# Rental humanoid: product brief

## Who needs it, and why
A rental firm hires out walking robots by the week to universities, trade shows and film crews. It needs a human-sized robot on two legs, with two arms and a fixed head. Hirers are often beginners. Units come back scuffed and knocked, and must go out again quickly.

## Size and motion
- Height about 1,670 mm. Width, arms hanging, at most 650 mm, for doorways.
- Mass at most 60 kg, ready to run.
- 25 driven axes, as the hirers' software expects: six a leg, three in the waist, five an arm.
- Each arm reaches 580 mm from the shoulder and carries or pushes with 2 kg (20 N). No grasping.
- Stands on one leg. Knees bend to 120°.
- Bows 70° at the waist with both arms loaded.
- Takes a stumbling step on one leg, knee bent 60°, at 1.5 times its own weight.

## Power and safety
- Three hours of mixed use per charge.
- Charges in place from the firm's chargers: 46.2 V, 10 A.
- A stop button on the body cuts motor power. The robot must then sink, not drop.
- The depot has a hoist for starting, parking and rescue.

## Use and repair
- Dry indoor floors, 5 to 35 °C.
- Any joint drive can be changed in half a day with hand tools.
- Scuffed outer covers can be changed without opening a joint.

## Volume and cost
- 100 robots a year.
- Build cost at most €45,000.
- Launch tooling at most €30,000 in all.

The designer's answer:

## What the legs must hold

The pieces add up to about 67 kg, an estimate until one is weighed. I size for that, not for the 60 kg target: 67 × 9.81 = 657 N.

- **One-legged stance.** Everything but the standing leg, about 54 kg, hangs 0.18 m inside the hip: 54 × 9.81 × 0.18 = 95 N m of hip roll.
- **Stumble.** With the knee bent 60°, it lies 0.197 m off the line from hip to ankle: 1.5 × 657 × 0.197 = 194 N m.
- **Deep crouch on both legs.** At 120° that distance is 0.339 m: 329 × 0.339 = 111 N m a knee.
- **Arm held out.** 2 kg at 0.613 m asks 12 N m. The arm's own weight brings the shoulder to about 22.

## Where the drives go

| Choice | Option | At the brief's limits | Result |
|---|---|---|---|
| Knee gear | Strain wave, size 25, 80:1 | 178 N m peak; the stumble asks 194 | Loses |
| | Planetary, 7:1 | 52 × 7 × 0.94 = 342 N m | Chosen |
| Knee drive's place | On the knee, 420 mm below the hip | (420/153)² = 7.5 times the inertia to swing | Loses |
| | In the thigh, 153 mm below, with a link | Needs a crank and a link | Chosen |
| Hip pitch axis | Level | 11 mm between the two drives' plugs, too little for 7 mm cables to bend | Loses |
| | Falling outward by 35° | Rear covers 77 mm apart on their axes | Chosen |
| Ankle | One drive for each axis | 42 N m holds the weight 64 mm ahead of the ankle | Loses |
| | Two drives on two rods | 84 N m holds it 128 mm ahead | Chosen |

The tilted hip has a price: a straight stride needs pitch, roll and yaw together. Knees and feet stand 117 mm from the middle, against 153 at the hips, so the body shifts less to stand on one leg.

## Torque, axis by axis

| Axis | Needed, N m | Rated / peak, N m |
|---|---|---|
| Hip pitch | 130 (stumble, 54 kg 0.2 m ahead: 159 × cos 35°) | 98 / 342 |
| Hip roll | 95 standing, 170 stumbling (hip pitched 33°: 143 × cos 33° + 159 × sin 35° × sin 33°) | 111 / 178 |
| Knee | 111 crouching, 194 stumbling | 98 / 342 |
| Ankle pitch | 79 (weight 0.12 m ahead) | 25 / 84 |
| Ankle roll | 32 (weight on the sole's edge) | 17 / 57 |
| Waist pitch | About 60 (70° bow, loaded arms hanging: 25 kg, 0.25 m ahead); 104 with the arms held out ahead (60 + 2 × 22) | 45 / 127 |
| Waist roll | 34 (one loaded arm out sideways) | 45 / 127 |
| Hip yaw, waist yaw | No weight when upright; hip yaw 67 stumbling (143 × sin 28°) | 45 / 127 |
| Shoulder pitch and roll | 22 | 22 / 70 |
| Shoulder yaw, elbow | 7, plus the forearm | 22 / 70 |
| Forearm yaw | Load lies on the axis | 7 / 19 |

Hip pitch and knee share the planetary drive. The other 21 axes, ankles included, use hollow drives, so that a limb's cable can pass through their middles. Their crossed roller output bearings take 693 N m of static tilting moment at hip roll, 459 at waist and hip yaw, 120 at shoulders, elbows and ankles, and 85 in the forearms. Hip roll, waist pitch and elbow have a second bearing opposite the drive.

## The knee link at its ends

Crank and lever have a radius of 42 mm. With the leg straight, and again at 137°, the link passes only 42 × cos 68.5° = 15.4 mm from the crank's axis. Full torque there pulls 342/0.0154 = 22 kN. Crank, link and axle are therefore 42CrMo4 steel, and the link turns on 16 mm pins. It bows round the knee's hub, which bends it to an estimated 380 MPa, still to be tested.

Two tapered roller bearings carry the knee. A stem through the hollow axle and an M6 screw tie their caps, so their thrust stays out of the fork.

## Materials and processes at 100 a year

Twenty nylon shapes share €30,000 of tooling, or €1,500 each. That won't buy injection moulds of this size, so they are printed. Links are milled for the same reason. Only sole and ball need moulds.

| Pieces | Material | Process | What it asks of the shape |
|---|---|---|---|
| Pelvis, hip, leg and waist links | 7075-T6 | Milled | Open pockets, few set-ups |
| Torso frame, shoulder and elbow links | 6061-T6 | Milled, some turned first | Flat plates, screwed |
| Upper arm, forearm | 6061-T6 | Turned | Round bodies, radial screws |
| Drive housings | 6061-T6; 7075-T6 in hip pitch and knee | Turned | Seats on one axis |
| Sun and planets | 16MnCr5 | Hobbed, case-hardened | Room for the hob to run out |
| Ring gear | 42CrMo4 | Turned, broached | Teeth open at both ends |
| Knee crank, link, ankle cross | 42CrMo4 | Milled | Bores reamed in one set-up |
| Guards, skull, neck | PA12 | Nylon powder printing | Screw bosses and windows built in |
| Back cover | 5052-H32 | Laser-cut, bent | One 2 mm sheet, two bends |
| Soles, balls | Rubber | Pressed | Simple parting |

Bought parts include motors, strain wave and ankle gear sets, bearings, rod ends, battery, control unit, computer, camera, fan and panel fittings.

## Power, stop and cables

Eleven lithium cells in series give the charger's 46.2 V when full. The pack holds 1,170 Wh, which allows 390 W on average for three hours. A charging socket sits on the back.

Brakes on 25 joints would add mass to a robot that is already heavy, and the depot has a hoist. So there are none. The stop button opens the motor supply, while a separate logic supply keeps the driver boards awake. They short the windings, and the robot sinks damped. Without that supply it is limp, and a battery that cuts out would drop a standing robot. The control unit therefore has a reserve of three small lithium cells, 3.3 Wh, which feeds the logic supply for a minute more. At 46.2 × 0.5 = 23 W that takes 0.4 Wh. I expect the robot to sink within seconds; if the test shows otherwise, the minute can be set longer, as the cells last for eight.

Each limb has one cable, looped from board to board. Arm cables of 4 mm or less run through tubes with a 7 mm bore. At the planetary drives the cable passes outside, with slack held by clips at the hip.

## Assembly and service

1. Build and run in each drive on the bench, with its board.
2. Join pelvis and waist, and build the torso on them with battery, control unit and computer.
3. Fit the hip pitch drives, pelvis wings and hip brackets.
4. Build each leg, then slide it into its bracket.
5. Build the arms from the shoulder outward; plug in the cables, with the battery out for the shoulders and waist yaw, and set the joints' zeros.
6. Screw on the remaining guards and the head, then test the stop.

A drive comes out whole. Three screws of the hip yaw output are reached through the knee drive's bore, so the knee drive leaves first.

## Check against the brief

| Target | Verdict |
|---|---|
| Height about 1,670 mm | Met: 1,672 at the crown |
| Width 650 mm | Met: 564 over the elbows |
| Mass 60 kg | Missed: about 67 kg, estimated. At least 7 kg must come out, first from the milled links and drive housings as far as their strength allows; would the buyer accept what is left over? |
| 25 axes | Met: 2 × 6 + 3 + 2 × 5 |
| Reach 580 mm | Met: 264 + 349 + 34 = 647 |
| 2 kg on each arm | To be tested: at full reach the shoulder is at its rating |
| One-legged stance | Hip roll has the torque; balance to be tested |
| Knee 120° | Met: 137°. The full crouch is over the knee's rating, so it can't be held for long; how long must be worked out from the motor's heating |
| Bow 70°, arms loaded | Reached (78°), but only briefly: about 60 N m with the arms hanging, against 45 rated. With them held out ahead, 104 passes the gear's repeated peak of 96, so waist pitch needs a stronger drive |
| Stumble at 1.5 times weight | To be tested: knee and hip pitch have the torque, but hip roll only just (170 of 178, on an estimated mass), so the weight must come down. The ankle holds this load only up to 85 mm ahead of its axis (84/986): the step must land within that, or the ankle drives must grow |
| Three hours | To be tested |
| Charging in place | Met: the socket is rated 60 V, 15 A; the charger gives 46.2 V, 10 A |
| Stop and sink | To be tested, also with the battery cut off: the robot must be down before the reserve's minute ends |
| Hoist | To be tested. Lifting eyes below the torso roof would lie partly behind the back guards' edges, with the roof only 4 mm above them, in the way of a hook's tip. The 16 mm eyes therefore sit in ears of the side plates that stand 30 mm above the roof, where no guard covers them |
| Dry indoor use, 5 to 35 °C | To be tested for heat |
| Drive change in half a day | To be tested; pressed pins at many outputs must be drawn |
| Covers off without opening a joint | Missed for pelvis wings, which go on before the leg. They must be split, so that their parts come off past the fitted leg; that has to be tried, and costs more printed shapes. Hip caps lift off whole, with the cable through them unplugged and the hip rolled 35° inward: they then need 47 mm beside the hip's centre, and the bracket leaves 58 |
| Build cost €45,000, tooling €30,000 | Not costed; milled links, printed guards and shared drives serve it. Pieces and moulds must be priced before release |

Three more weak spots stay open. Near either end of the knee's travel, full torque would load the drive's output bearing to an estimated 35 kN against its 27.7 kN static rating, so within 27° of either end the controller must allow only half the peak, 171 N m; that limit isn't in the program yet. The deepest crouch asks 119 there. Waist and hip yaw gears may pass their repeated peak of 96 N m, but only to catch a fall; how many they survive has to be worked out. The feet have no force sensors, so balance relies on the inertial unit and the joints; if one-legged stance fails on that, sensors must be added.

The model below still lacks the lighter links and housings, the split pelvis wings and the stronger waist pitch drive. All hold up its release, and so do the knee's torque limit, the costing and the buyer's answer on mass.

design.py (build123d, millimetres) builds the pieces and their assembly, and ends with product, the parts list, where each made piece names the folder of its shop programs. Its other words: bodies: what moves as one, the first standing still; joins: how the copies of a body hold; joints: a tree, each at 0 in the pose drawn; loops: pins that close a linkage; couples: gears, screws, belts and cables; cables: drawn only; order: each copy with the way it comes from, and how far; show: about six seconds of the product at work; carries: the load of its use; yearly: how many are made in a year; spec: the ratings, loads, sizes and flows of such a product; drives: what moves each axis; tools: tool points with their payload; balances: it walks, flies, swims or balances; tolerances: datums, sizes and fits that matter, by piece. Part 1 of 5:

FILE: design.py
"""Full-size biped with 25 driven axes. It faces -y; its left side is +x."""

from bisect import bisect
from contextlib import contextmanager
from dataclasses import dataclass, replace
from functools import cache, partial
from itertools import accumulate
from math import acos, asin, atan2, copysign, cos, degrees, dist, hypot, pi, radians, sin, sqrt, tan

from build123d import *


# ---------------------------------------------------------------- skeleton (left side)
HIP_X, LEG_Y, HIP_Z = 153, -18, 853  # where the three hip axes cross
HIP_TILT = 35  # the pitch axis falls outward
LEG_X = 117  # middle of knee, shin and foot
THIGH, SHIN = 420, 370
KNEE_DRIVE_DROP = 153  # below the hip
KNEE_LEVER, KNEE_PHASE = 42, 21.5  # crank and lever of the knee parallelogram
ANKLE_DRIVE_DROPS = 95, 170  # below the knee
ANKLE_LEVER, ANKLE_PHASE, ROD_X = 55, 18, 37.5  # cranks, heel lever and rods
WAIST_ROLL_Z, WAIST_RISE, WAIST_YAW_Z = 960, 86, 1097
SHOULDER_X, SHOULDER_Z, SHOULDER_TILT = 202, 1376, 20
ARM_OUT, UPPER_ARM = 34, 264
FOREARM_BACK, BALL_DROP, BALL_D = 23, 349, 68

KNEE_Z = HIP_Z - THIGH
ANKLE_Z = KNEE_Z - SHIN

SLIP = 0.04  # play on a diameter that slides or is bonded
GRIP = 0.03  # interference on a diameter that is pressed
JOURNAL, SEAT = 0.008, 0.018  # a ball bearing's journal is so much over size (k5), and its seat so much under (N7)
LOOSE = 0.2  # play where a flange's screws locate the piece
LEAD = 0.4  # lead-in of bores and spigots

X, Y, Z = Vector(1, 0, 0), Vector(0, 1, 0), Vector(0, 0, 1)
CUT, KEEP = Mode.SUBTRACT, Mode.INTERSECT
HERE = Location()


# ---------------------------------------------------------------- places
def frame(origin, z, x):
    return Location(Plane(origin, x_dir=x, z_dir=z))


def flip(place):
    """The same place on the robot's right side. A piece that is symmetric about its own XZ plane lies there as its mirror image."""
    p = Plane(place)
    return frame(*(Vector(-v.X, v.Y, v.Z) for v in (p.origin, p.z_dir, p.x_dir)))


def polar(radius, angle):
    return radius * cos(radians(angle)), radius * sin(radians(angle))


def circle_of(d, angles, z=0):
    return [Pos(*polar(d / 2, a), z) for a in angles]


def spokes(d, angles, z=0):
    """Places round a cylinder, with their z pointing outward."""
    return [frame((*polar(d / 2, a), z), (*polar(1, a), 0), Z) for a in angles]


def evenly(count, start=0):
    return [start + 360 * k / count for k in range(count)]


# ---------------------------------------------------------------- sketches
def disc(d, u=0, v=0):
    return Face(Wire.make_circle(d / 2, Plane((u, v, 0))))


def belt(*wheels):
    """The outline drawn anticlockwise round wheels (u, v, r). A wheel of radius 0 is a corner; one of negative radius presses in from outside."""
    normals = []
    for a, b in zip(wheels, wheels[1:] + wheels[:1]):
        normals.append(atan2(b[1] - a[1], b[0] - a[0]) - acos(max(-1, min(1, (1 + 1e-9) * (a[2] - b[2]) / dist(a[:2], b[:2])))))
    edges = []
    for k, wheel in enumerate(wheels):
        on = lambda w, angle: Vector(w[0] + w[2] * cos(angle), w[1] + w[2] * sin(angle))
        come, go = normals[k - 1], normals[k]
        sweep = copysign((copysign(1, wheel[2]) * (go - come) + 1e-9) % (2 * pi), wheel[2])
        if abs(wheel[2] * sweep) > 1e-4:
            edges.append(Edge.make_three_point_arc(on(wheel, come), on(wheel, come + sweep / 2), on(wheel, go)))
        start, end = on(wheel, go), on(wheels[(k + 1) % len(wheels)], go)
        if (end - start).length > 1e-5:
            edges.append(Edge.make_line(start, end))
    return Face(Wire(edges))


def anticlockwise(points):
    return points if sum(a[0] * b[1] - a[1] * b[0] for a, b in zip(points, points[1:] + points[:1])) >= 0 else points[::-1]


def outline(*corners):
    """A polygon through corners (u, v), or (u, v, r) where they are rounded."""
    corners, wheels = anticlockwise(corners), []
    for k, corner in enumerate(corners):
        r, here = (corner[2] if len(corner) > 2 else 0), Vector(*corner[:2])
        back, ahead = ((Vector(*corners[i % len(corners)][:2]) - here).normalized() for i in (k - 1, k + 1))
        centre = here + (back + ahead).normalized() * (r / sin(acos(back.dot(ahead)) / 2)) if r else here
        wheels.append((centre.X, centre.Y, copysign(r, ahead.cross(back).Z)))
    return belt(*wheels)


def twin(*half):
    """The corners of an outline that is symmetric about u = 0, from those of one half."""
    return [*half, *((-c[0], *c[1:]) for c in half[::-1] if c[0])]


def oblong(u0, u1, v0, v1, r=0):
    return outline((u0, v0, r), (u1, v0, r), (u1, v1, r), (u0, v1, r))


def hexagon(flats):
    return outline(*(polar(flats / sqrt(3), a) for a in evenly(6)))


def blend(radius, first, *others):
    """Outlines of lines and arcs run together, with their hollow corners rounded."""
    wire = first.fuse(*others).clean().faces()[0].outer_wire()
    edges = [(e @ 0, e @ 0.5, e @ 1) for e in wire.order_edges()]
    if sum(a.cross(m).Z + m.cross(b).Z for a, m, b in edges) < 0:
        edges = [e[::-1] for e in edges[::-1]]
    runs = []  # start, end, and the centre and signed radius of an arc
    for a, m, b in edges:
        turn = (m - a).normalized().cross((b - m).normalized()).Z
        arc = Edge.make_three_point_arc(a, m, b) if abs(turn) > 1e-7 else None
        runs.append((a, b, arc and arc.arc_center, arc and copysign(arc.radius, turn)))

    def off(run, p):
        """How far p lies outside a run, and the way outward."""
        a, b, centre, r = run
        out = (p - centre).normalized() * copysign(1, r) if r else (b - a).normalized().cross(Z)
        return ((p - centre).dot(out) - r if r else (p - a).dot(out)), out

    wheels = []
    for before, run in zip(runs[-1:] + runs, runs):
        p = run[0]
        turn = off(before, p)[1].cross(off(run, p)[1]).Z
        if turn > 1e-4:
            wheels.append((p.X, p.Y, 0))
        elif turn < -1e-4:
            for _ in range(20):
                (g, u), (h, v) = off(before, p), off(run, p)
                p += (v.cross(Z) * (radius - g) - u.cross(Z) * (radius - h)) / u.cross(v).Z
            wheels.append((p.X, p.Y, -radius))
        if run[3]:
            wheels.append((run[2].X, run[2].Y, run[3]))
    return belt(*(w for w, last in zip(wheels, wheels[-1:] + wheels) if dist(w, last) > 1e-4))


# ---------------------------------------------------------------- features
def prism(axis, start, end, sketch, mode=Mode.ADD, at=HERE):
    """Extrudes a sketch along an axis. Its (u, v) are (y, z) along X, (x, z) along Y and (x, y) along Z."""
    plane = Plane.YZ.offset(start) if axis == X else Plane.XZ.offset(-start) if axis == Y else Plane.XY.offset(start)
    way = (at * Pos(axis)).position - at.position
    extrude(sketch.moved(at * plane.location), abs(end - start), way * copysign(1, end - start), mode=mode)


def section_of(*corners):
    """A half section in the XZ plane from corners (diameter, z), or (diameter, z, chamfer); a negative chamfer is a radius."""
    points = []
    for k, corner in enumerate(corners):
        here, size = Vector(corner[0] / 2, corner[1]), corner[2] if len(corner) > 2 else 0
        if size > 0:
            for other in corners[k - 1], corners[(k + 1) % len(corners)]:
                points.append(tuple(here + (Vector(other[0] / 2, other[1]) - here).normalized() * size)[:2])
        else:
            points.append((here.X, here.Y, -size))
    return outline(*points).moved(Plane.XZ.location)


def turned(*corners, mode=Mode.ADD, at=HERE):
    revolve(section_of(*corners).moved(at), Axis.Z.located(at), mode=mode)


def bore(d, start, end, at=HERE, lead=LEAD):
    """A seat along z, with its lead-in at the start."""
    way = copysign(1, end - start)
    turned((0, start), (d + 2 * lead, start), (d, start + way * lead), (d, end), (0, end), mode=CUT, at=at)


def led_through(d, start, end, at=HERE):
    """A seat along z that passes right through, with a lead-in at both ends."""
    way = copysign(LEAD, end - start)
    turned((0, start), (d + 2 * LEAD, start), (d, start + way), (d, end - way), (d + 2 * LEAD, end), (0, end), mode=CUT, at=at)


def across(u=0, v=0):
    """The place at (x, z) whose z runs along y."""
    return frame((u, 0, v), Y, Z)


def rim(part, axis, value):
    """The outer edges of the flat faces that lie across an axis at a value."""
    return [e for f in part.faces().filter_by(Axis((0, 0, 0), axis)) if abs(f.center().dot(axis) - value) < 1e-4 for e in f.outer_wire().edges()]


def make_ring(inside, outside, z0, z1):
    with BuildPart() as ring:
        turned((inside, z0), (outside, z0), (outside, z1), (inside, z1))
    return ring.part


def make_opposite(left):
    """The right-hand piece to a left-hand one."""
    with BuildPart() as right:
        add(mirror(left(), Plane.XZ, mode=Mode.PRIVATE))
    return right.part


# ---------------------------------------------------------------- screws
# thread: pitch, clearance hole, cap head, counterbore, key
METRIC = {2: (0.4, 2.4, 3.8, 4.4, 1.5), 2.5: (0.45, 2.9, 4.5, 5, 2), 3: (0.5, 3.4, 5.5, 6, 2.5),
          4: (0.7, 4.5, 7, 7.5, 3), 5: (0.8, 5.5, 8.5, 9, 4), 6: (1, 6.6, 10, 11, 5)}
LENGTHS = 3, 4, 5, 6, 8, 10, 12, 14, 16, 18, 20, 25, 30, 35, 40
STANDARDS = {"Cap": "ISO4762", "Sunk": "ISO10642", "Set": "ISO4026"}


@dataclass(frozen=True)
class Screws:
    """Like screws. A seat lies under the head (on top of a sunk or set screw) with z toward the driver; the thread begins a grip below it."""
    kind: str
    d: float
    grip: float
    seats: list
    hold: float = 0  # the most thread that there is room for; twice the diameter if left out

    @property
    def length(self):
        return max(n for n in LENGTHS if n <= self.grip + (self.hold or 2 * self.d) + 1e-6)

    @property
    def name(self):
        return f"{self.kind} screw M{self.d:g}x{self.length}"

    def at(self, place):
        return replace(self, seats=[place * seat for seat in self.seats])

    def both(self):
        """With their twins across x = 0."""
        return replace(self, seats=self.seats + [flip(seat) for seat in self.seats])

    def threads(self):
        """As a bought unit lists its tapped holes."""
        ends = [[list((seat * Pos(0, 0, -z)).position) for z in (self.grip, self.length + 1)] for seat in self.seats]
        return [{"male": False, "d": self.d, "pitch": METRIC[self.d][0], "from": a, "to": b} for a, b in ends]


def pierce(seats, *corners):
    tool = Solid.revolve(section_of(*corners), 360, Axis.Z)
    with Locations(*seats):
        add(tool, mode=CUT)


def clear(screws, above=0.0, past=1.0):
    """Clearance holes, with their countersink, or with a counterbore that reaches so far above the seat."""
    _, hole, _, room, _ = METRIC[screws.d]
    low = [(hole, -screws.grip - past), (0, -screws.grip - past)]
    if screws.kind == "Sunk":
        head = 2.24 * screws.d + 0.04
        pierce(screws.seats, (0, 0.6), (head + 1.2, 0.6), (hole, (hole - head) / 2), *low)
    elif above:
        pierce(screws.seats, (0, above), (room, above), (room, 0), (hole, 0), *low)
    else:
        pierce(screws.seats, (0, 0), (hole, 0), *low)


def tap(screws, through=0.0, shared=False):
    """Tapped holes: blind ones with their drill's run-out and point, or through a wall of that thickness. Those of a shared piece take the longest screw."""
    pitch, d, top = METRIC[screws.d][0], screws.d, 1 - screws.grip
    if through:
        pierce(screws.seats, (0, top), (d, top), (d, top - through - 2), (0, top - through - 2))
    else:
        full, core = -(screws.grip + screws.hold if shared else screws.length) - 1.5 * pitch, d - pitch
        pierce(screws.seats, (0, top), (d, top), (d, full), (core, full), (core, full - 2 * pitch), (0, full - 2 * pitch - core / 2 * tan(radians(20))))


def drilled(seats, d, depth, point=140):
    """Plain blind holes, with their drill's point."""
    pierce(seats, (0, 1), (d, 1), (d, -depth), (0, -depth - d / 2 / tan(radians(point / 2))))


def make_screw(kind, d, length):
    _, _, head, _, key = METRIC[d]
    shank = (d, -length, 0.12 * d), (0, -length)
    with BuildPart() as screw:
        if kind == "Cap":
            turned((0, d), (head, d, 0.1 * d), (head, 0), (d, 0), *shank)
        elif kind == "Sunk":
            turned((0, 0), (2.24 * d, 0), (d, -0.62 * d), *shank)
        else:
            turned((0, 0), (d, 0), *shank)
        top, flats = (d, key) if kind == "Cap" else (0, 0.66 * d if kind == "Sunk" else d / 2)
        prism(Z, top, top - 0.5 * d, hexagon(flats), CUT)
    return screw.part


# ---------------------------------------------------------------- bearings: bore, outside, width
BEARINGS = {"688": (8, 16, 5), "6801": (12, 21, 5), "6802": (15, 24, 5), "6803": (17, 26, 5), "6808": (40, 52, 7), "32904": (20, 37, 12), "GE12": (12, 22, 10)}
# those that aren't plain catalogue ball bearings: name, grams of the outer and the inner ring, and how far the outer ring stands back from each face
NAMED_BEARINGS = {"6808": ("thin section bearing 40 x 52 x 7, radial, 3.4 kN", (20, 13), 0),
                  "32904": ("tapered roller bearing 32904, 20 x 37 x 12, 15 kN static", (39, 17), 0),
                  "GE12": ("PTFE-lined spherical plain bearing GE12, 12 x 22 x 10, 28 kN static", (10, 5), 1.5)}


def bearing_seat(number):
    return BEARINGS[number][1] - SEAT


def bearing_journal(number):
    return BEARINGS[number][0] + JOURNAL


def idler_journal(number):
    """It is milled, which won't hold a press fit's size: the ring slides on, and is set with retaining compound."""
    return BEARINGS[number][0] - SLIP


def make_spring_pin(d, length):
    """It springs out against its drilled hole; its slit is left out"""
    return make_ring(0.6 * d, d + 2 * GRIP, -length, 0)


GROMMET_BORES = {7: 4.7, 8: 6.1, 10: 6.5}  # by the hole that it fits


def make_grommet(hole, length):
    bore, stem = GROMMET_BORES[hole], hole + 2 * GRIP
    with BuildPart() as grommet:
        turned((bore, 1), (hole + 2.5, 1, 0.4), (hole + 2.5, 0), (stem, 0), (stem, -length, 0.3), (bore, -length))
    return grommet.part


def make_bearing_ring(number, outer):
    inside, outside, width = BEARINGS[number]
    seal = inside + 0.32 * (outside - inside)
    back = NAMED_BEARINGS[number][2] if number in NAMED_BEARINGS else 0
    return make_ring(seal + 0.2, outside, back, width - back) if outer else make_ring(inside, seal, 0, width)


CLIP_TAB, CLIP_WALL, CLIP_REACH = 1.6, 1, 8.5


def make_cable_clip(d):
    """Its screw stands on the origin; the cable runs along y."""
    r = d / 2 + CLIP_WALL
    with BuildPart() as clip:
        prism(Y, -4, 4, belt((-CLIP_REACH, r, r), (4, 0, 0), (4, CLIP_TAB, 0), (-3, CLIP_TAB + 1, -1)))
        prism(Y, -4, 4, disc(d - 0.2, -CLIP_REACH, r), CUT)
        prism(Z, 0, CLIP_TAB, disc(3.4), CUT)
    return clip.part


def clip_screw(place):
    return Screws("Cap", 3, CLIP_TAB, [place * Pos(0, 0, CLIP_TAB)], 6.4)


# ================================================================ hollow drives
PILOT = 1  # so deep the output enters the link
OUTPUT_FLANGE, RING_FACE = 5.5, -6  # the output's threads lie in a flange before the rollers; the fixed ring stands back, with its screws' heads before it
LIP = 1.5  # length of the centring lips and pilots
ROTOR_SEAT, WEB = 11, 3.5  # the seat holds both rotor bearings; under a long cup it stands on a web and reaches into the wave generator
BOARD, CAP_SPIGOT, CAP_PLATE, ANKLE_CAP_DOME, BOARD_ROOM, GAP_PAD = 1.6, 4.5, 1.5, 2, 2.9, 1
GAP_PAD_FREE = 1.25  # a gap pad as it is sold; the board's screws squeeze it
BOSS, BOSS_SUNK, BOSS_WEB = 3, 2, 5.5  # thickness of the flexspline's boss, its depth in the output ring, and what is left of that ring before it
FLAT = 0.5  # depth of the rotor shaft's driving flat
HUB, HUB_SCREW_Z = 9, 4.5  # height of an output hub, and of its radial screws
BETWEEN, FOUR = evenly(6, 30), (30, 150, 210, 330)  # radial screws lie between the axial ones
# Each encoder chip lies at the rim of its own magnet. The output's has two poles, and turns 0.3 over the board, beside its chip.
# The rotor's has 20 poles as the motor has, on a track 3 wide that turns 2.2 over the board: 45 to 85 mT at its own chip, and about 2 at most at the other.
# The output's magnet adds 3 to 8 mT there, which the controller takes off by the output's angle
CODE_RING, OUTPUT_CODE_GAP, ROTOR_CODE_GAP = 1.5, 0.3, 2.2
STACK_PIN, STACK_PIN_LENGTH = 3, 8  # two spring pins take the gear's reaction
FACE_PINS = circle_of(34, (80, 280))  # two more clock the output of an arm or ankle drive, and take the torque that its screws' friction doesn't
TUBE_WALL, BUSH_WALL, BUSH_LENGTH, BUSH_LIP, BUSH_MOUTH = 0.5, 1.5, 5, 1.5, 2.5
PLUG_WIDTH, PLUG_HEADER, PLUG_TOP = 5.6, 5.6, 10  # its half on the board, and the mated plug, stand so high
CAN_BASE, CAN_HEIGHT = 10.5, 12.5  # the bus capacitors
# The stator's terminal pins plug into sockets in the board: three for the phases, and between them two for the winding's thermistor
PHASES, THERMISTOR, THERMISTOR_PIN, SOCKET_WALL = (150, 180, 210), (165, 195), 1, 0.4


@dataclass(frozen=True)
class Board:
    name: str
    d: float
    bore: float
    screws: tuple  # their circle and angles
    plugs: tuple  # where each lies; it runs along x
    contacts: int  # a plug's power contacts for each pole, of 40 A each
    pins: tuple  # circle of the stator's terminal pins, and the size of a phase's
    cans: tuple  # where each bus capacitor stands
    pad: tuple  # the gap pad over the bridge: the circle that it lies in, and the x at which it ends
    magnets: tuple  # outside of the output's encoder magnet and of the rotor's

    plug_length = property(lambda s: 12 + 8 * s.contacts)
    terminals = property(lambda s: [(polar(s.pins[0] / 2, a), s.pins[1] if a in PHASES else THERMISTOR_PIN) for a in PHASES + THERMISTOR])

    def screws_at(self, z, hold):
        return Screws("Cap", 2, BOARD, circle_of(*self.screws, z), hold)


WRIST_BOARD = Board("Wrist driver board", 43, 10, (37, (90, 270)), ((0, 11),), 1, (36, 1), ((12.5, 0),), (), (14, 32))
SMALL_BOARD = Board("Small driver board", 49, 10, (43, (90, 270)), ((0, 11), (0, -11)), 1, (42, 1), ((12.5, 0),), (36.5, -12.5), (14, 36))
MEDIUM_BOARD = Board("Medium driver board", 69, 14, (62, (90, 270)), ((0, 14), (0, -14)), 2, (60, 2), ((22, -11), (24.5, 0), (22, 11)), (53, -16.5), (18, 50))
# The large board's plugs lie at one edge, where the waist housing falls away from the hip's drives; its capacitors stand on the motor's side
LARGE_BOARD = Board("Large driver board", 90, 0, (82, (63, 117, 270)), ((0, 39), (0, 32)), 2, (82, 3),
                    ((23, -22), (28.5, -11), (31, 0), (28.5, 11), (23, 22)), (73, 3), (7, 40))


@dataclass(frozen=True)
class Drive:
    name: str
    case: float  # outside of bearing, circular spline and motor housing
    band: tuple  # the gear housing's collar: its outside, and from where to where it reaches
    bearing: float  # depth of the output bearing
    race: float  # outside of its turning ring
    rollers: tuple  # their circle and size, and the bearing's static rating, kN
    output: tuple  # bolt circle and thread of the output, and the thread's length
    boss: tuple  # flexspline boss: diameter, bolt circle, thread
    gear: tuple  # pitch diameter, length, width of the circular spline
    ring: tuple  # bolt circle, thread and number of the bearing's screws
    motor: tuple  # stack, end winding, air gap diameter, rotor bore
    rotor_bearing: str
    tube: float  # cable tube
    board: Board
    mount: float  # thread of the radial screws in the case
    hub: float  # outside of the output hub
    ratio: int
    speed: float  # at the output, rad/s
    torque: tuple  # the motor's rated and peak, N m
    limits: tuple  # the highest mean and peak that the gear is allowed, N m; the board's current limit keeps to them
    reducer: str
    grams: tuple  # bearing; the reducer's fixed ring, output and input; stator; rotor

    long = property(lambda s: s.gear[1] > s.gear[0] / 2)  # a long cup; its gear housing carries the bearing and takes the radial screws
    stator = property(lambda s: s.case - 6)
    shaft = property(lambda s: bearing_journal(s.rotor_bearing))
    seat = property(lambda s: BEARINGS[s.rotor_bearing][1] + 4)  # outside of the rotor bearings' seat
    cup_room = property(lambda s: s.gear[0] + 1.4)
    pilot = property(lambda s: int(s.gear[0] + 3.5))  # of the circular spline, on both sides
    clamp = property(lambda s: 3.5 if s.boss[2] < 4 else 5.5)  # thickness of the flexspline's clamp ring
    spigot = property(lambda s: s.tube + 3)  # of the output ring, which centres the flexspline
    dowel = property(lambda s: (s.boss[2], 6 if s.boss[2] < 3 else 8))
    z_boss = property(lambda s: BOSS_SUNK - s.bearing)
    z_web = property(lambda s: s.z_boss + BOSS_WEB)
    z_gear = property(lambda s: s.z_boss - s.gear[1])
    z_joint = property(lambda s: s.z_gear - LIP * s.long)  # where the circular spline lies on the motor housing
    z_spline = property(lambda s: s.z_joint + s.gear[2])
    z_stop = property(lambda s: -s.band[2])  # where a link's sleeve begins
    z_room = property(lambda s: s.z_gear - (WEB if s.long else ROTOR_SEAT))
    z_seat = property(lambda s: s.z_room + ROTOR_SEAT)
    z_generator = property(lambda s: s.z_seat + 5 if s.long else s.z_boss - BOSS - s.clamp - 0.5)
    z_stack = property(lambda s: s.z_room - 1 - s.motor[1])
    z_coils = property(lambda s: s.z_stack - s.motor[0] - s.motor[1])
    z_board = property(lambda s: s.z_coils - BOARD_ROOM)
    z_cap = property(lambda s: s.z_board - BOARD - CAP_SPIGOT)
    length = property(lambda s: CAP_PLATE - s.z_cap)

    def output_screws(self, grip):
        return Screws("Cap", self.output[1], grip, circle_of(self.output[0], evenly(6), grip), self.output[2])

    def case_screws(self, sleeve, angles=BETWEEN):
        hold = min(1.95 * self.mount, (self.case - self.cup_room) / 2 - 0.4) if self.long else 2.1 * self.mount
        return Screws("Sunk", self.mount, (sleeve - self.case) / 2 - 0.2, spokes(sleeve - 0.4, angles, self.z_stop - 5.5), hold)

    def hub_screws(self, cup, angles=BETWEEN):
        return Screws("Sunk", self.mount, (cup - self.hub) / 2 - 0.2, spokes(cup - 0.4, angles, HUB_SCREW_Z), 1.8 * self.mount)

    @property
    def hub_bolts(self):
        return self.output_screws(HUB - self.output[1] - 0.5)

    @property
    def ring_screws(self):
        """They go into the gear housing of a long cup, and through the whole stack of a short gear."""
        circle, thread, count = self.ring
        grip, hold = (RING_FACE + self.bearing, 2.6 * thread) if self.long else (RING_FACE - self.z_joint, 3.4 * thread)
        return Screws("Cap", thread, grip, circle_of(circle, evenly(count), RING_FACE), hold)

    @property
    def stack_screws(self):
        """They draw a long cup's gear housing, circular spline and motor housing together."""
        grip = 20.5
        return Screws("Cap", 2.5, grip, circle_of(self.case - 5.2, evenly(6, 45), self.z_joint + grip))

    @property
    def boss_screws(self):
        return Screws("Cap", self.boss[2], BOSS_WEB + BOSS, circle_of(self.boss[1], (45, 90, 135, 225, 270, 315), self.z_web), self.clamp)

    @property
    def boss_dowels(self):
        """They carry the output torque from the flexspline."""
        return circle_of(self.boss[1], (0, 180), self.z_boss - BOSS)

    def stack_pins(self, z):
        """Their middles, in the joint at z."""
        return circle_of(self.ring[0], (15, 195), z)

    @property
    def board_screws(self):
        return self.board.screws_at(self.z_board, 3.4)

    @property
    def cap_screws(self):
        return Screws("Set", 3, 0, spokes(self.case - SLIP, (90, 270), self.z_cap + 2.6), 3)


# The strain wave sets are greased for life. Their highest mean, repeated peak and momentary torques, N m, and their top input speeds:
#   short cup 14: 7.7, 19 and 31, 8500 rpm; long cup 17: 51, 70 and 109, 7300 rpm; 20: 61, 96 and 165, 6500 rpm; 25: 113, 178 and 332, 5600 rpm.
# The boards keep to the repeated peak; those of waist and hip yaw pass it, up to their limit, only to catch a fall
WRIST = Drive("Wrist drive", 50, (54, 6.5, 24), 13.5, 37, (34, 3.5, 5), (30, 3, 4.5), (22, 16, 2.5), (35.6, 11, 4.5), (45, 2.5, 6), (6, 3.5, 30, 22), "6801", 8,
              WRIST_BOARD, 3, 43, 100, 8, (0.13, 0.38), (7.7, 19), "strain wave reducer, short cup set 14", (125, (30, 11, 19), 52, 13))
ARM = Drive("Arm drive", 56, (60, 7.5, 21.5), 13.5, 43.5, (40, 3.5, 6), (37, 3, 4.5), (26, 19, 3), (43.2, 26.5, 6.5), (51, 2.5, 6), (8, 4, 35, 26), "6801", 8,
            SMALL_BOARD, 3, 52, 100, 7.6, (0.3, 0.96), (51, 70), "strain wave reducer, high-torque long cup set 17 with a slim ring", (165, (48, 26, 66), 80, 23))
WAIST = Drive("Waist drive", 76, (80, 10.5, 27.5), 17, 58, (54, 6, 17), (46, 5, 6.5), (33, 24, 4), (50.8, 29, 7.5), (69, 3, 12), (10, 5, 51, 40), "6802", 11,
              MEDIUM_BOARD, 4, 0, 80, 8, (0.75, 2.3), (61, 127), "strain wave reducer, high-torque long cup set 20", (400, (140, 36, 104), 192, 53))
HIP_ROLL = Drive("Hip roll drive", 91, (96, 12.5, 33.5), 19, 70, (66, 6, 21), (58, 5, 6.5), (40, 30, 4), (63.5, 34, 10), (82, 4, 6), (18, 5.5, 63, 51), "6803", 11,
                 MEDIUM_BOARD, 4, 0, 80, 7.3, (1.85, 5.6), (113, 178), "strain wave reducer, high-torque long cup set 25", (660, (230, 58, 162), 396, 133))
# The ankle's two stages share stepped planets: sun, planet and fixed ring gear of module 0.4; planet and output ring gear of module 0.45
ANKLE_TEETH = (36, 36, 108), (26, 90)
ANKLE_RING_D, ANKLE_STEP = 45, 6  # outside of the output ring gear; width of the first stage


def compound_ratio(first, second):
    (sun, large, fixed), (small, output) = first, second
    return round((1 + fixed / sun) / (1 - fixed * small / (large * output)))


ANKLE = replace(ARM, name="Ankle drive", band=(0, 0, 28.5), gear=(43.2, 19, 17), motor=(14, *ARM.motor[1:]), ratio=compound_ratio(*ANKLE_TEETH), speed=20,
                torque=(0.54, 1.75), limits=(13, 42), reducer="compound planetary reducer set, two stages on stepped planets, hollow sun, greased",
                grams=(ARM.grams[0], (92, 41, 72), 112, 40))


def output_seat(drive, at=HERE):
    """The recess in a link that takes a drive's output ring."""
    bore(drive.race + SLIP, -PILOT, 0, at, 0.3)


def case_seat(drive, at=HERE, deeper=0.5):
    """The bore in a link that takes a drive's case."""
    bore(drive.case + SLIP, drive.z_stop, -drive.length - deeper, at)


def stack_pin_holes(d, z, forward=False):
    """In the piece behind the joint at z, or in the one before it."""
    drilled([seat * Rot(180 * forward, 0, 0) for seat in d.stack_pins(z)], STACK_PIN, STACK_PIN_LENGTH / 2 + 0.5)


def face_pin_holes(at=HERE, forward=True):
    """Blind ones, in the link before the output face or in the ring behind it."""
    drilled([at * seat * Rot(180 * forward, 0, 0) for seat in FACE_PINS], STACK_PIN, STACK_PIN_LENGTH / 2 + 0.5)


def face_pin_ways(thickness):
    """The pins are driven through a hub or crank once it is screwed on."""
    pierce(FACE_PINS, (0, 0), (STACK_PIN, 0), (STACK_PIN, thickness), (0, thickness))


def boss_holes(d):
    clear(d.boss_screws, past=0)
    pierce(d.boss_dowels, (0, 0), (d.dowel[0] - GRIP, 0), (d.dowel[0] - GRIP, BOSS + BOSS_WEB), (0, BOSS + BOSS_WEB))


def raceway(d, way):
    """The corners of the V groove in the outer (1) or inner (-1) ring, from front to back. The crossed rollers and the seals are left out"""
    circle, middle, half = d.rollers[0], (RING_FACE - d.bearing) / 2, d.rollers[1] / sqrt(2)
    return (circle + 0.4 * way, middle + half - 0.2), (circle + 2 * half * way, middle), (circle + 0.4 * way, middle - half + 0.2)


def make_output_bearing_outer(d):
    inside = d.rollers[0] + 0.4
    with BuildPart() as ring:
        turned((inside, RING_FACE), *raceway(d, 1), (inside, -d.bearing), (d.case, -d.bearing, 0.3), (d.case, RING_FACE, 0.3))
        clear(d.ring_screws)
        if d is ARM:  # for the ankle drive's pins
            stack_pin_holes(d, -d.bearing, True)
    return ring.part


def make_output_bearing_inner(d):
    outside, back, end, (_, thread, depth) = d.rollers[0] - 0.4, 0.3 - d.bearing, d.z_boss - BOSS + 0.2, d.output
    with BuildPart() as ring:
        turned((d.boss[0], 0), (d.race, 0, 0.3), (d.race, -OUTPUT_FLANGE), (outside, -OUTPUT_FLANGE), *raceway(d, -1), (outside, back),
               (d.boss[0] + 2 * LOOSE, back), (d.boss[0] + 2 * LOOSE, d.z_boss), (d.spigot, d.z_boss), (d.spigot, end, 0.3), (d.tube + SLIP, end, 0.3),
               (d.tube + SLIP, d.z_web), (d.boss[0], d.z_web))
        pierce(d.output_screws(0).seats, (0, 0), (thread, 0), (thread, -depth - 0.5), (0, -depth - 0.5))
        boss_holes(d)
        if d is ARM:
            face_pin_holes(forward=False)
    return ring.part


def make_circular_spline(d):
    """The fine teeth are drawn as a smooth face"""
    teeth, front = d.gear[0] + 0.1, d.z_gear + d.gear[2]
    with BuildPart() as ring:
        if d.long:
            turned((teeth, d.z_gear), (d.pilot + SLIP / 2, d.z_gear), (d.pilot + SLIP / 2, d.z_joint, 0.2), (d.case, d.z_joint, 0.3), (d.case, d.z_spline, 0.3),
                   (d.pilot, d.z_spline), (d.pilot, front, 0.3), (teeth, front))
            clear(d.stack_screws)
            stack_pin_holes(d, d.z_spline)
        else:
            turned((teeth, d.z_gear), (d.case, d.z_gear, 0.3), (d.case, front, 0.3), (teeth, front))
            clear(d.ring_screws)
            stack_pin_holes(d, d.z_gear, True)
    return ring.part


def make_flexspline(d):
    front, back, pitch, end, seat = -d.bearing - 0.5, d.z_boss - BOSS, d.gear[0] - 0.3, d.z_gear + 0.5, d.spigot + SLIP / 2
    with BuildPart() as cup:
        turned((seat, d.z_boss), (d.boss[0], d.z_boss), (d.boss[0], front), (pitch, front, 0.4), (pitch, end), (pitch - 1.2, end), (pitch - 1.2, back), (seat, back))
        boss_holes(d)
    return cup.part


def on_rotor_shaft(d, *rim):
    """A body with that rim, whose bore has a flat."""
    seat = d.shaft + SLIP
    turned((seat, d.z_generator), *rim, (d.shaft + 2.6, d.z_seat + 0.5), (d.shaft + 2.6, d.z_seat), (seat, d.z_seat))
    prism(Z, d.z_generator, d.z_seat + 1, oblong(seat / 2 - FLAT, seat / 2 + 1, -4, 4))


def make_wave_generator(d):
    """That of a long cup is dished over the rotor bearings' seat."""
    outside, back, dish = d.gear[0] - 1.9, d.z_gear + 0.5, d.seat + 1.5
    with BuildPart() as plug:
        if d.long:
            on_rotor_shaft(d, (dish + 4, d.z_generator), (outside, d.z_gear + d.gear[2]), (outside, back), (dish, back), (dish, d.z_seat + 0.5))
        else:
            on_rotor_shaft(d, (outside, d.z_generator, 0.3), (outside, back))
    return plug.part


ANKLE_OUTPUT_PITCH = 0.45 * ANKLE_TEETH[1][1]


def make_ankle_ring_gear(d):
    """Its teeth mesh with the planets' large step, and are drawn as a smooth face"""
    with BuildPart() as ring:
        add(make_circular_spline(d))
        prism(Z, -d.bearing, d.z_gear + ANKLE_STEP, disc(ANKLE_RING_D + 0.4), CUT)
        stack_pin_holes(d, -d.bearing)
    return ring.part


def make_ankle_output_ring_gear(d):
    """Its teeth mesh with the planets' small step, and are drawn as a smooth face"""
    front, back, end, seat = -d.bearing - 0.4, d.z_boss - BOSS, d.z_gear + ANKLE_STEP + 0.3, d.spigot + SLIP / 2
    with BuildPart() as cup:
        turned((seat, d.z_boss), (d.boss[0], d.z_boss), (d.boss[0], front), (ANKLE_RING_D, front, 0.3), (ANKLE_RING_D, end),
               (ANKLE_OUTPUT_PITCH + 0.1, end), (ANKLE_OUTPUT_PITCH + 0.1, back - 1), (d.boss[0] + 1, back - 1), (d.boss[0] + 1, back), (seat, back))
        boss_holes(d)
    return cup.part


def make_ankle_sun(d):
    """The sun and its three stepped planets in their floating cage, drawn as the room that they sweep"""
    small, large, step = ANKLE_OUTPUT_PITCH - 0.3, d.gear[0] - 0.3, d.z_gear + ANKLE_STEP
    with BuildPart() as sun:
        on_rotor_shaft(d, (small, d.z_generator, 0.3), (small, step), (large, step, 0.3), (large, d.z_gear + 0.5))
    return sun.part


def make_stator(outside, gap, stack, coil, top, board, z_board):
    """Its terminal pins stand on the rear end winding, or on a moulded ledge where the board is smaller than the winding."""
    coils, end, ledge = (gap + 3, outside - 4.6), top - stack - coil, board.pins[0] - board.pins[1] - 3
    with BuildPart() as stator:
        turned((gap, top), (coils[0], top), (coils[0], top + coil, 1), (coils[1], top + coil, 1), (coils[1], top), (outside, top), (outside, top - stack),
               (coils[1], top - stack), (coils[1], end, 1), (coils[0], end, 1), (coils[0], top - stack), (gap, top - stack))
        if board.pins[0] < coils[0]:
            prism(Z, end, end + 1.5, (disc(coils[0] + 4) - disc(ledge)) & outline((0, 0), polar(outside, PHASES[0] - 8), polar(outside, PHASES[-1] + 8)))
        for at, pin in board.terminals:
            turned((0, end), (pin, end), (pin, z_board - BOARD + 0.2, 0.3 * pin), (0, z_board - BOARD + 0.2), at=Pos(*at))
    return stator.part


def make_socket(pin):
    """It is soldered into the board, flush with its top on z = 0. Its sprung fingers are drawn as a plain bore"""
    length = max(4, 2 * pin)
    with BuildPart() as socket:
        turned((pin, 0), (pin + 2 * SOCKET_WALL, 0), (pin + 2 * SOCKET_WALL, length), (pin, length, 0.3))
    return socket.part


def make_magnet_ring(inside, gap, stack, top):
    return make_ring(inside, gap - 1.2, top - stack, top)


def make_gear_housing(d):
    (band, front, _), seat, pilot = d.band, d.case + SLIP, d.pilot + SLIP
    collar = (d.cup_room, -d.bearing), (seat, -d.bearing), (seat, -front, 0.3), (band, -front, 0.4), (band, d.z_stop, 0.4)
    with BuildPart() as housing:
        if d.long:
            turned(*collar, (d.case, d.z_stop), (d.case, d.z_spline, 0.3), (pilot, d.z_spline, 0.2), (pilot, d.z_spline + LIP + 0.3), (d.cup_room, d.z_spline + LIP + 0.3))
            tap(d.ring_screws)
            clear(d.stack_screws, -d.bearing - d.z_joint - d.stack_screws.grip + 1)
            stack_pin_holes(d, d.z_spline, True)
            wall = (d.case - d.cup_room) / 2
            tap(d.case_screws(d.case + 6), wall * (wall < 2.5 * d.mount), shared=True)  # a thin wall is tapped through, and the link's sleeve shuts the holes
        else:
            turned(*collar, (seat, d.z_stop, 0.3), (seat, d.z_spline), (d.cup_room, d.z_spline))
            clear(d.ring_screws)
    return housing.part


def make_motor_housing(d):
    race, width, pilot = bearing_seat(d.rotor_bearing), BEARINGS[d.rotor_bearing][2], d.pilot
    front = ((d.seat, d.z_seat, 0.3), (d.seat, d.z_gear), (pilot, d.z_gear, 0.3), (pilot, d.z_joint)) if d.long else ()
    with BuildPart() as housing:
        turned((race, d.z_seat, 0.3), *front, (d.case, d.z_joint, LEAD), (d.case, d.z_cap, LEAD), (d.stator + SLIP, d.z_cap, LEAD), (d.stator + SLIP, d.z_stack),
               (d.stator - 3, d.z_stack), (d.stator - 3, d.z_room), (race, d.z_room, 0.3), (race, d.z_room + width), (race - 3, d.z_room + width),
               (race - 3, d.z_seat - width), (race, d.z_seat - width))
        if d.long:
            tap(d.stack_screws)
        else:
            tap(d.ring_screws)
            stack_pin_holes(d, d.z_gear)
            tap(d.case_screws(d.case + 6), shared=True)
        tap(d.cap_screws, 3)
    return housing.part


def make_rotor_shaft(d):
    seat, end, hollow = d.motor[3] - SLIP, d.z_board + ROTOR_CODE_GAP + CODE_RING, d.motor[3] - 7
    with BuildPart() as shaft:
        turned((d.tube + 1, d.z_generator), (d.shaft, d.z_generator, 0.3), (d.shaft, d.z_room), (d.shaft + 2.6, d.z_room), (d.shaft + 2.6, d.z_room - 2),
               (seat + 3, d.z_room - 2), (seat + 3, d.z_stack), (seat, d.z_stack), (seat, end, LEAD),
               (hollow, end), (hollow, d.z_stack - 1), (d.tube + 1, d.z_stack - 1))
        prism(Z, d.z_generator, d.z_seat + 0.5, oblong(d.shaft / 2 - FLAT, d.shaft, -5, 5), CUT)
    return shaft.part


def make_clamp_ring(d):
    top = d.z_boss - BOSS
    with BuildPart() as ring:
        turned((d.tube + SLIP, top, 0.3), (d.boss[0], top, 0.3), (d.boss[0], top - d.clamp, 0.3), (d.tube + SLIP, top - d.clamp, 0.3))
        tap(d.boss_screws, d.clamp)
    return ring.part


def make_cable_tube(d):
    """Shields the cable from the rotor, and carries the output's angle back to the board. Its free end runs in the cap's bush, behind the bush's lip."""
    return make_ring(d.tube - 2 * TUBE_WALL, d.tube, BUSH_LIP + 0.3 - d.length, d.z_web)


def make_cable_bush(tube):
    """It stands still in the cap, whose outer face is z = 0. Its rounded lip is narrower than the tube's bore, so the cores touch no turning edge."""
    seat, mouth = tube + 2 * BUSH_WALL + 2 * GRIP, tube - 2 * TUBE_WALL - 0.2
    with BuildPart() as bush:
        turned((tube + 0.1, BUSH_LENGTH), (seat, BUSH_LENGTH, 0.3), (seat, 0), (tube + 5, 0), (tube + 5, -BUSH_LIP, 0.3), (mouth, -BUSH_LIP, -BUSH_MOUTH),
               (mouth, BUSH_LIP), (tube + 0.1, BUSH_LIP))
    return bush.part


def make_rotor_code_ring(d):
    """A magnet track on the rim of an aluminium disc, whose spigot enters the rotor shaft. The board's face is z = 0."""
    low, spigot = ROTOR_CODE_GAP, d.motor[3] - 7 - SLIP
    with BuildPart() as ring:
        turned((spigot - 1.5, low), (d.board.magnets[1], low), (d.board.magnets[1], low + CODE_RING), (spigot, low + CODE_RING),
               (spigot, low + 2 * CODE_RING, 0.3), (spigot - 1.5, low + 2 * CODE_RING))
    return ring.part


def make_output_code_ring(d):
    return make_ring(d.tube + SLIP, d.board.magnets[0], OUTPUT_CODE_GAP, OUTPUT_CODE_GAP + CODE_RING)


def socket_hole(pin):
    return pin + 2 * SOCKET_WALL + 0.1


def make_driver_board(board):
    """It lies face down in its drive, so its y is the drive's -y."""
    with BuildPart() as bare:
        prism(Z, 0, BOARD, disc(board.d))
        if board.bore:
            prism(Z, 0, BOARD, disc(board.bore), CUT)
        pierce(circle_of(board.screws[0], [-angle for angle in board.screws[1]]), (0, 0), (2.2, 0), (2.2, BOARD), (0, BOARD))
        for at, pin in board.terminals:
            prism(Z, 0, BOARD, disc(socket_hole(pin), *at), CUT)
    return bare.part


def plug_window(board, at, room=0.7):
    x, y = at
    return oblong(x - board.plug_length / 2 - room, x + board.plug_length / 2 + room, y - PLUG_WIDTH / 2 - room, y + PLUG_WIDTH / 2 + room, 2)


def can_window(board, room=0.7, r=2):
    """It passes the capacitors' square bases, which stand in an arc."""
    half, (x0, y0) = CAN_BASE / 2 + room, board.cans[0]
    side = [(x0 - half, y0 - half), *((x + half, y - half) for x, y in board.cans if y <= 0)]
    return outline(*((x, y, r) for x, y in side), *((x, -y, r) for x, y in side[::-1]))


def gap_pad_plan(board):
    circle, end = board.pad
    return disc(circle) & oblong(-circle, end, -circle, circle if end < 0 else board.plugs[-1][1] - PLUG_WIDTH / 2 - 1)


def make_gap_pad(board):
    """Leads the bridge's heat from the back of the board, on z = 0, into the cap. Drawn as it sits, squeezed."""
    with BuildPart() as pad:
        prism(Z, 0, -GAP_PAD, gap_pad_plan(board))
    return pad.part


def make_drive_cap_blank(d):
    top, spigot, seat = d.z_cap + CAP_SPIGOT, d.stator - SLIP, d.tube + 2 * BUSH_WALL
    with BuildPart() as blank:
        turned((seat, top), (spigot, top, LEAD), (spigot, d.z_cap), (d.case - 2 * LOOSE, d.z_cap), (d.case - 2 * LOOSE, -d.length, LEAD), (seat, -d.length))
    return blank.part


def cap_inside(d):
    """The board lies on the rim and on two bosses; a land presses the gap pad onto it. Plugs and capacitors stand out through windows."""
    board, top = d.board, d.z_cap + CAP_SPIGOT
    prism(Z, top, d.z_cap, disc(board.d - 2), CUT)
    for angle in board.screws[1]:
        prism(Z, d.z_cap, top, belt((*polar(board.screws[0] / 2, angle), 2.5), (*polar(board.d / 2 + 4, angle), 6.5)) & disc(board.d - 1))
    if board.pad:
        prism(Z, d.z_cap, top - GAP_PAD, gap_pad_plan(board))
    for window in can_window(board), *(plug_window(board, at) for at in board.plugs):
        prism(Z, d.z_cap, -d.length, window, CUT)
    tap(d.board_screws, CAP_SPIGOT + CAP_PLATE + ANKLE_CAP_DOME * (d is ANKLE))


def make_drive_cap(d):
    with BuildPart() as cap:
        add(make_drive_cap_blank(d))
        cap_inside(d)
    return cap.part


def make_ankle_cap_blank():
    """The dome, before its four lugs are milled."""
    d, seat = ANKLE, ANKLE.tube + 2 * BUSH_WALL
    with BuildPart() as blank:
        add(make_drive_cap_blank(d))
        turned((seat, d.z_cap), (68, d.z_cap), (68, -d.length), (d.case, -d.length), (d.case - 8, -d.length - ANKLE_CAP_DOME), (seat, -d.length - ANKLE_CAP_DOME))
    return blank.part


def make_ankle_drive_cap():
    """The ankle drives' caps stand in the open: black and domed, with four lugs, and an oval recess round the plugs."""
    d, outside = ANKLE, -ANKLE.length - ANKLE_CAP_DOME
    with BuildPart() as cap:
        add(make_ankle_cap_blank())
        prism(Z, d.z_cap, outside, disc(70) - blend(6, disc(d.case + 2), *(disc(9, *polar(28.5, a)) for a in evenly(4, 45))), CUT)
        prism(Z, -d.length, outside, belt((-4, 0, 16.5), (4, 0, 16.5)), CUT)
        cap_inside(d)
        pierce(circle_of(60, evenly(4, 45), d.z_cap), (0, 0), (2.4, 0), (2.4, -4), (0, -4))
    return cap.part


def make_output_hub(d):
    """Bolts to a drive's output, so that a closed link can be slid over it and screwed from the side."""
    with BuildPart() as hub:
        turned((d.boss[0] - 4, 0), (d.race + SLIP, 0), (d.race + SLIP, -PILOT, 0.3), (d.hub, -PILOT), (d.hub, HUB, LEAD), (d.boss[0] - 4, HUB, LEAD))
        clear(d.hub_bolts, HUB)
        tap(d.hub_screws(d.hub + 8), shared=True)
        if d is ARM:
            face_pin_ways(HUB)
    return hub.part

# ================================================================ planetary drive of hip pitch and knee
MODULE, SUN_TEETH, PLANET_TEETH, PLANETS, BACKLASH = 0.7, 18, 45, 3, 0.06
RING_TEETH = SUN_TEETH + 2 * PLANET_TEETH
LEG_RATIO = 1 + RING_TEETH / SUN_TEETH
ORBIT = MODULE * (SUN_TEETH + PLANET_TEETH)  # diameter of the planets' circle
LEG_CASE, LEG_FLANGE, LEG_COVER = 132, 148, 100
LEG_STATOR, LEG_GAP, LEG_ROTOR, LEG_STACK, LEG_COIL = 126, 100, 88, 30, 4
LEG_BEARING = 70, 100, 13
LEG_OUTPUT = 76  # the carrier's flange and the presser plate, which clamp the bearing's inner ring between them
LEG_TORQUE = 15, 52  # the motor's rated and peak, N m
PLANET_PIN, NEEDLES, SUN_NOSE = 12, 18, BEARINGS["688"][0] - SLIP / 2
WASHER, END_PLAY, CAGE = 0.5, 0.1, 4  # a planet's thrust washers, its play at each, and the cage's plate
# faces along the axis
P_BEARING, P_RING, P_PLANET, P_TEETH_END, P_LID, P_HUB = -3, -16, -19, -35, -40.2, -44.5
P_CARRIER, P_CAGE = P_PLANET + END_PLAY + WASHER, P_TEETH_END - END_PLAY - WASHER
P_STACK, P_FLANGE, P_SPLIT, P_BACK, P_WALL, P_END, P_LENGTH = -25, -29, -32, -35, -60, -63, 70
P_SUN_END, P_BOARD, SUN_HEX = -53, -65.9, 9
P_CODE, P_SPINDLE, P_TAIL = P_BOARD + ROTOR_CODE_GAP, -62.8, -60
RING_NIP = 0.1  # the carrier's journal is so much shorter than the bearing's inner ring, whose width may be 0.075 under size
# The gear room holds 12 g of NLGI 1 EP gear grease. The output bearing's seals shut it in front, and a lid with a lip seal on the rotor's nose behind
LID_D, LID, LIP_SEAL = 80, 1.5, (15, 21, 3)
# The motor has 42 poles and the rotor's encoder disc 14, so each of its periods is three of the motor's: 70 to 95 mT at its chip, against 1 from the output's magnet
LEG_CODE_POLES = 14
PRESSER_SCREWS = Screws("Sunk", 3, RING_NIP - P_BEARING, circle_of(29, evenly(3, 60)), 5)
LEG_RING_SCREWS = Screws("Cap", 4, 10, circle_of(111, evenly(8), -6), 4)
LEG_CASE_SCREWS = Screws("Sunk", 3, 3, circle_of(140, evenly(4, 45), P_FLANGE), 3)
LEG_COVER_SCREWS = Screws("Sunk", 3, 7, [p * Rot(180, 0, 0) for p in circle_of(LEG_COVER - 4, evenly(4, 45), -P_LENGTH)], 3)
LEG_BOARD_SCREWS = LARGE_BOARD.screws_at(P_BOARD, 2.5)
LEG_MOUNT = evenly(8, 22.5)
HIP_MOUNT_SCREWS = Screws("Cap", 4, 6, circle_of(140, LEG_MOUNT, P_FLANGE))
KNEE_MOUNT_SCREWS = Screws("Cap", 4, 6, [p * Rot(180, 0, 0) for p in circle_of(140, LEG_MOUNT, P_BACK)])


def leg_output_screws(grip):
    """They pass through the presser plate into the carrier."""
    return Screws("Cap", 6, grip - P_BEARING + RING_NIP, circle_of(56, evenly(6, 30), grip))


OUTPUT_PIN, OUTPUT_PIN_LENGTH = 8, 20  # two spring pins clock the output, and take the torque that the screws' friction doesn't
OUTPUT_PINS = circle_of(56, (60, 300), OUTPUT_PIN)


def output_pin_holes(at=HERE):
    pierce([at * pin for pin in OUTPUT_PINS], (0, 5), (OUTPUT_PIN, 5), (OUTPUT_PIN, -OUTPUT_PIN_LENGTH - 0.5), (0, -OUTPUT_PIN_LENGTH - 0.5))


def gear_outline(teeth, tip, root, thinner, start=0):
    """Involute teeth of 20 degrees; the first lies at the angle start. Tip and root are in modules from the pitch circle."""
    pitch = MODULE * teeth / 2
    base, involute = pitch * cos(radians(20)), lambda a: tan(a) - a
    half = lambda r: degrees((pi * MODULE / 2 - thinner) / (2 * pitch) + involute(radians(20)) - involute(acos(min(1, base / r))))
    low, high = pitch - root * MODULE, pitch + tip * MODULE
    radii = [low, *([base] if base > low + 0.2 else []), pitch - 0.3 * MODULE, pitch + 0.35 * MODULE, high]
    flank = [(r, half(r)) for r in radii]
    return [polar(r, a + way * h) for a in evenly(teeth, start) for way in (-1, 1) for r, h in flank[::-way]]


RING_GAPS = gear_outline(RING_TEETH, 1.25, 1, -BACKLASH, 180 / RING_TEETH)


def polygon(points):
    return Face(Wire.make_polygon(points))


def make_leg_front_housing():
    race = LEG_BEARING[1] - SEAT
    with BuildPart() as housing:
        turned((94, -1), (LEG_CASE, -1, 1.5), (LEG_CASE, P_FLANGE), (LEG_FLANGE, P_FLANGE, LEAD), (LEG_FLANGE, P_SPLIT), (LEG_STATOR + SLIP, P_SPLIT, LEAD),
               (LEG_STATOR + SLIP, P_STACK), (123, P_STACK), (123, P_RING - 4.3), (120 + LOOSE, P_RING - 4.3), (120 + LOOSE, P_RING),
               (race, P_RING, LEAD), (race, P_BEARING), (94, P_BEARING))
        clear(LEG_RING_SCREWS, 5.5)
        clear(LEG_CASE_SCREWS)
        clear(HIP_MOUNT_SCREWS)
    return housing.part


def make_leg_motor_housing():
    race, width, boss, room = bearing_seat("6801"), BEARINGS["6801"][2], LARGE_BOARD.magnets[1] + 6, P_CODE + CODE_RING + 0.7
    with BuildPart() as housing:
        turned((LEG_STATOR + SLIP, P_SPLIT, LEAD), (LEG_FLANGE, P_SPLIT), (LEG_FLANGE, P_BACK, LEAD),
               (LEG_CASE, P_BACK), (LEG_CASE, P_END, 1.5), (boss - 4, P_END), (boss - 4, room), (race - 3, room),
               (race - 3, P_TAIL), (race, P_TAIL), (race, P_TAIL + width, 0.3), (boss, P_TAIL + width), (boss, P_WALL), (123, P_WALL),
               (123, P_STACK - LEG_STACK), (LEG_STATOR + SLIP, P_STACK - LEG_STACK))
        tap(LEG_CASE_SCREWS, 3)
        clear(HIP_MOUNT_SCREWS)
        tap(LEG_COVER_SCREWS, 3)
        prism(Z, P_WALL, P_END, belt(*((*polar(LARGE_BOARD.pins[0] / 2, angle), 4) for angle in PHASES)), CUT)  # for the stator's terminals
        prism(Z, P_WALL, P_END, can_window(LARGE_BOARD, 1, 2.6) - disc(boss + 1), CUT)
    return housing.part


def make_leg_cover():
    floor, (board, (outer, inner)) = P_BOARD - BOARD, (LARGE_BOARD, LARGE_BOARD.plugs)
    with BuildPart() as cover:
        turned((board.d + 1, P_END), (LEG_COVER + 3, P_END), (LEG_COVER + 3, -P_LENGTH, 0.5), (0, -P_LENGTH),
               (0, floor - GAP_PAD), (board.pad[0] + 1, floor - GAP_PAD), (board.pad[0] + 1, floor), (board.d + 1, floor))
        clear(LEG_COVER_SCREWS, past=0)
        tap(LEG_BOARD_SCREWS, 3)
        half, side = board.plug_length / 2 + 0.7, PLUG_WIDTH / 2 + 0.7
        prism(Z, floor, -P_LENGTH, oblong(-half, half, inner[1] - side, outer[1] + side, 2), CUT)
        prism(Z, floor, floor - 1.5, belt(*((*polar(board.pins[0] / 2, angle), 4.4) for angle in PHASES)) - disc(board.pad[0]), CUT)  # clear of the sockets' pads
    return cover.part


def make_ring_gear_blank():
    """Its skirt takes the gear room's lid."""
    tips = MODULE * RING_TEETH - 1.2
    with BuildPart() as ring:
        turned((tips, P_PLANET + 0.2), (LEG_OUTPUT + 2, P_PLANET + 0.2), (LEG_OUTPUT + 2, P_RING - 0.5), (92, P_RING - 0.5), (92, P_RING), (120, P_RING, 0.3), (120, P_RING - 4),
               (86, P_RING - 4), (86, P_LID - LID - 1, 0.5), (LID_D, P_LID - LID - 1, 0.3), (LID_D, P_LID), (LID_D - 1.5, P_LID), (LID_D - 1.5, P_TEETH_END), (tips, P_TEETH_END))
        tap(LEG_RING_SCREWS, 4)
    return ring.part


def make_gear_lid():
    _, seat, width = LIP_SEAL
    with BuildPart() as lid:
        turned((seat - 3, P_LID), (LID_D - SLIP, P_LID, 0.3), (LID_D - SLIP, P_LID - LID), (seat + 5, P_LID - LID), (seat + 5, P_LID - width - 0.7, 0.3),
               (seat, P_LID - width - 0.7, 0.3), (seat, P_LID - 0.7), (seat - 3, P_LID - 0.7))
    return lid.part


def make_lip_seal():
    """Drawn as it sits on its shaft, with its open side to the gears."""
    (shaft, outside, width), front = LIP_SEAL, P_LID - 0.7
    with BuildPart() as seal:
        turned((outside + 2 * GRIP, front, 0.2), (outside + 2 * GRIP, front - width), (shaft + 1.4, front - width), (shaft, front - 1), (shaft + 1, front - 0.4),
               (shaft + 2.6, front - 2), (outside - 1.6, front - 2), (outside - 1.6, front))
    return seal.part


def make_ring_gear():
    with BuildPart() as ring:
        add(make_ring_gear_blank())
        prism(Z, P_RING, P_TEETH_END, polygon(RING_GAPS), CUT)
    return ring.part


def make_planet_blank(seat=NEEDLES - SEAT):
    tip = MODULE * (PLANET_TEETH + 2)
    with BuildPart() as planet:
        turned((seat, P_PLANET, 0.3), (tip, P_PLANET), (tip, P_TEETH_END), (seat, P_TEETH_END))
    return planet.part


def make_planet():
    with BuildPart() as planet:
        add(make_planet_blank())
        prism(Z, P_PLANET, P_TEETH_END, polygon(gear_outline(PLANET_TEETH, 1.1, 1.25, BACKLASH)), KEEP)
    return planet.part


def make_sun_blank(nose=SUN_NOSE):
    """Its tail is a hexagon that is pressed into the rotor hub on the bench; its nose then slides into the carrier's bearing."""
    tip = MODULE * (SUN_TEETH + 2)
    with BuildPart() as sun:
        turned((4, P_RING + 5), (nose, P_RING + 5, 0.3), (nose, P_RING), (10, P_RING), (10, P_PLANET), (tip, P_PLANET), (tip, P_TEETH_END),
               (10.3, P_TEETH_END), (10.3, P_SUN_END, 0.3), (4, P_SUN_END))
        prism(Z, P_LID, P_SUN_END, disc(12) - hexagon(SUN_HEX + 2 * GRIP), CUT)
    return sun.part


def make_sun():
    with BuildPart() as sun:
        add(make_sun_blank())
        prism(Z, P_PLANET, P_TEETH_END, disc(20) - polygon(gear_outline(SUN_TEETH, 1.1, 1.25, BACKLASH)), CUT)
    return sun.part


def make_leg_rotor_hub():
    """Its nose is hard anodised and polished, for the lip seal."""
    seat, tail, nose, shoulder = LEG_ROTOR - SLIP, bearing_journal("6801"), LIP_SEAL[0], P_TAIL + BEARINGS["6801"][2]
    with BuildPart() as hub:
        turned((SUN_HEX, P_LID), (nose, P_LID, 0.8), (nose, P_HUB), (seat, P_HUB, LEAD), (seat, P_STACK - LEG_STACK), (seat + 3, P_STACK - LEG_STACK),
               (seat + 3, P_STACK - LEG_STACK - 1.5), (seat - 5, P_STACK - LEG_STACK - 1.5),
               (seat - 5, P_HUB - 4), (22, P_HUB - 4), (22, shoulder + 1), (14.6, shoulder + 1), (14.6, shoulder), (tail, shoulder), (tail, P_CODE, 0.3),
               (9, P_CODE), (9, P_END + 1.3), (5, P_END + 1.3), (5, P_SUN_END - 1), (SUN_HEX, P_SUN_END - 1))
        prism(Z, P_LID, P_SUN_END - 0.5, hexagon(SUN_HEX), CUT)
        pierce(circle_of(53, evenly(6), P_HUB), (0, 0), (18, 0), (18, -4), (0, -4))
    return hub.part


PLANET_PLACES = circle_of(ORBIT, evenly(PLANETS))
PLANET_POSITION = 0.02  # diameter of the zone that a pin hole's axis lies in
CAGE_BORE, CAGE_POSTS, POST_GRIP = 18, 52, 15  # round the sun, the circle of the posts, and a post's length under its screw's head
POST_ANGLES = evenly(PLANETS, 60)
CAGE_SCREWS = Screws("Cap", 3, POST_GRIP, [p * Rot(180, 0, 0) for p in circle_of(CAGE_POSTS, POST_ANGLES, P_CARRIER - POST_GRIP)], 5)


def make_carrier():
    """It enters the bearing from behind, on a g5 journal with retaining compound. It stops short of the presser plate, which so clamps the ring."""
    race, width = bearing_seat("688"), BEARINGS["688"][2]
    journal, end = LEG_BEARING[0] - SLIP / 2, P_BEARING - RING_NIP
    with BuildPart() as carrier:
        turned((3 + SLIP, end), (journal, end, LEAD), (journal, P_RING), (LEG_OUTPUT, P_RING), (LEG_OUTPUT, P_CARRIER, LEAD), (race, P_CARRIER, 0.3),
               (race, P_RING + width), (13, P_RING + width), (13, P_RING + width + 1), (3 + SLIP, P_RING + width + 1))
        tap(leg_output_screws(0), P_BEARING - P_CARRIER)
        tap(PRESSER_SCREWS)
        tap(CAGE_SCREWS)
        output_pin_holes()
        for place in PLANET_PLACES:
            bore(PLANET_PIN - GRIP, P_CARRIER, end, place)
    return carrier.part


def make_presser_plate():
    with BuildPart() as plate:
        turned((6, 0), (LEG_OUTPUT, 0, LEAD), (LEG_OUTPUT, P_BEARING), (6, P_BEARING))
        clear(leg_output_screws(0))
        clear(PRESSER_SCREWS)
        output_pin_holes()
    return plate.part
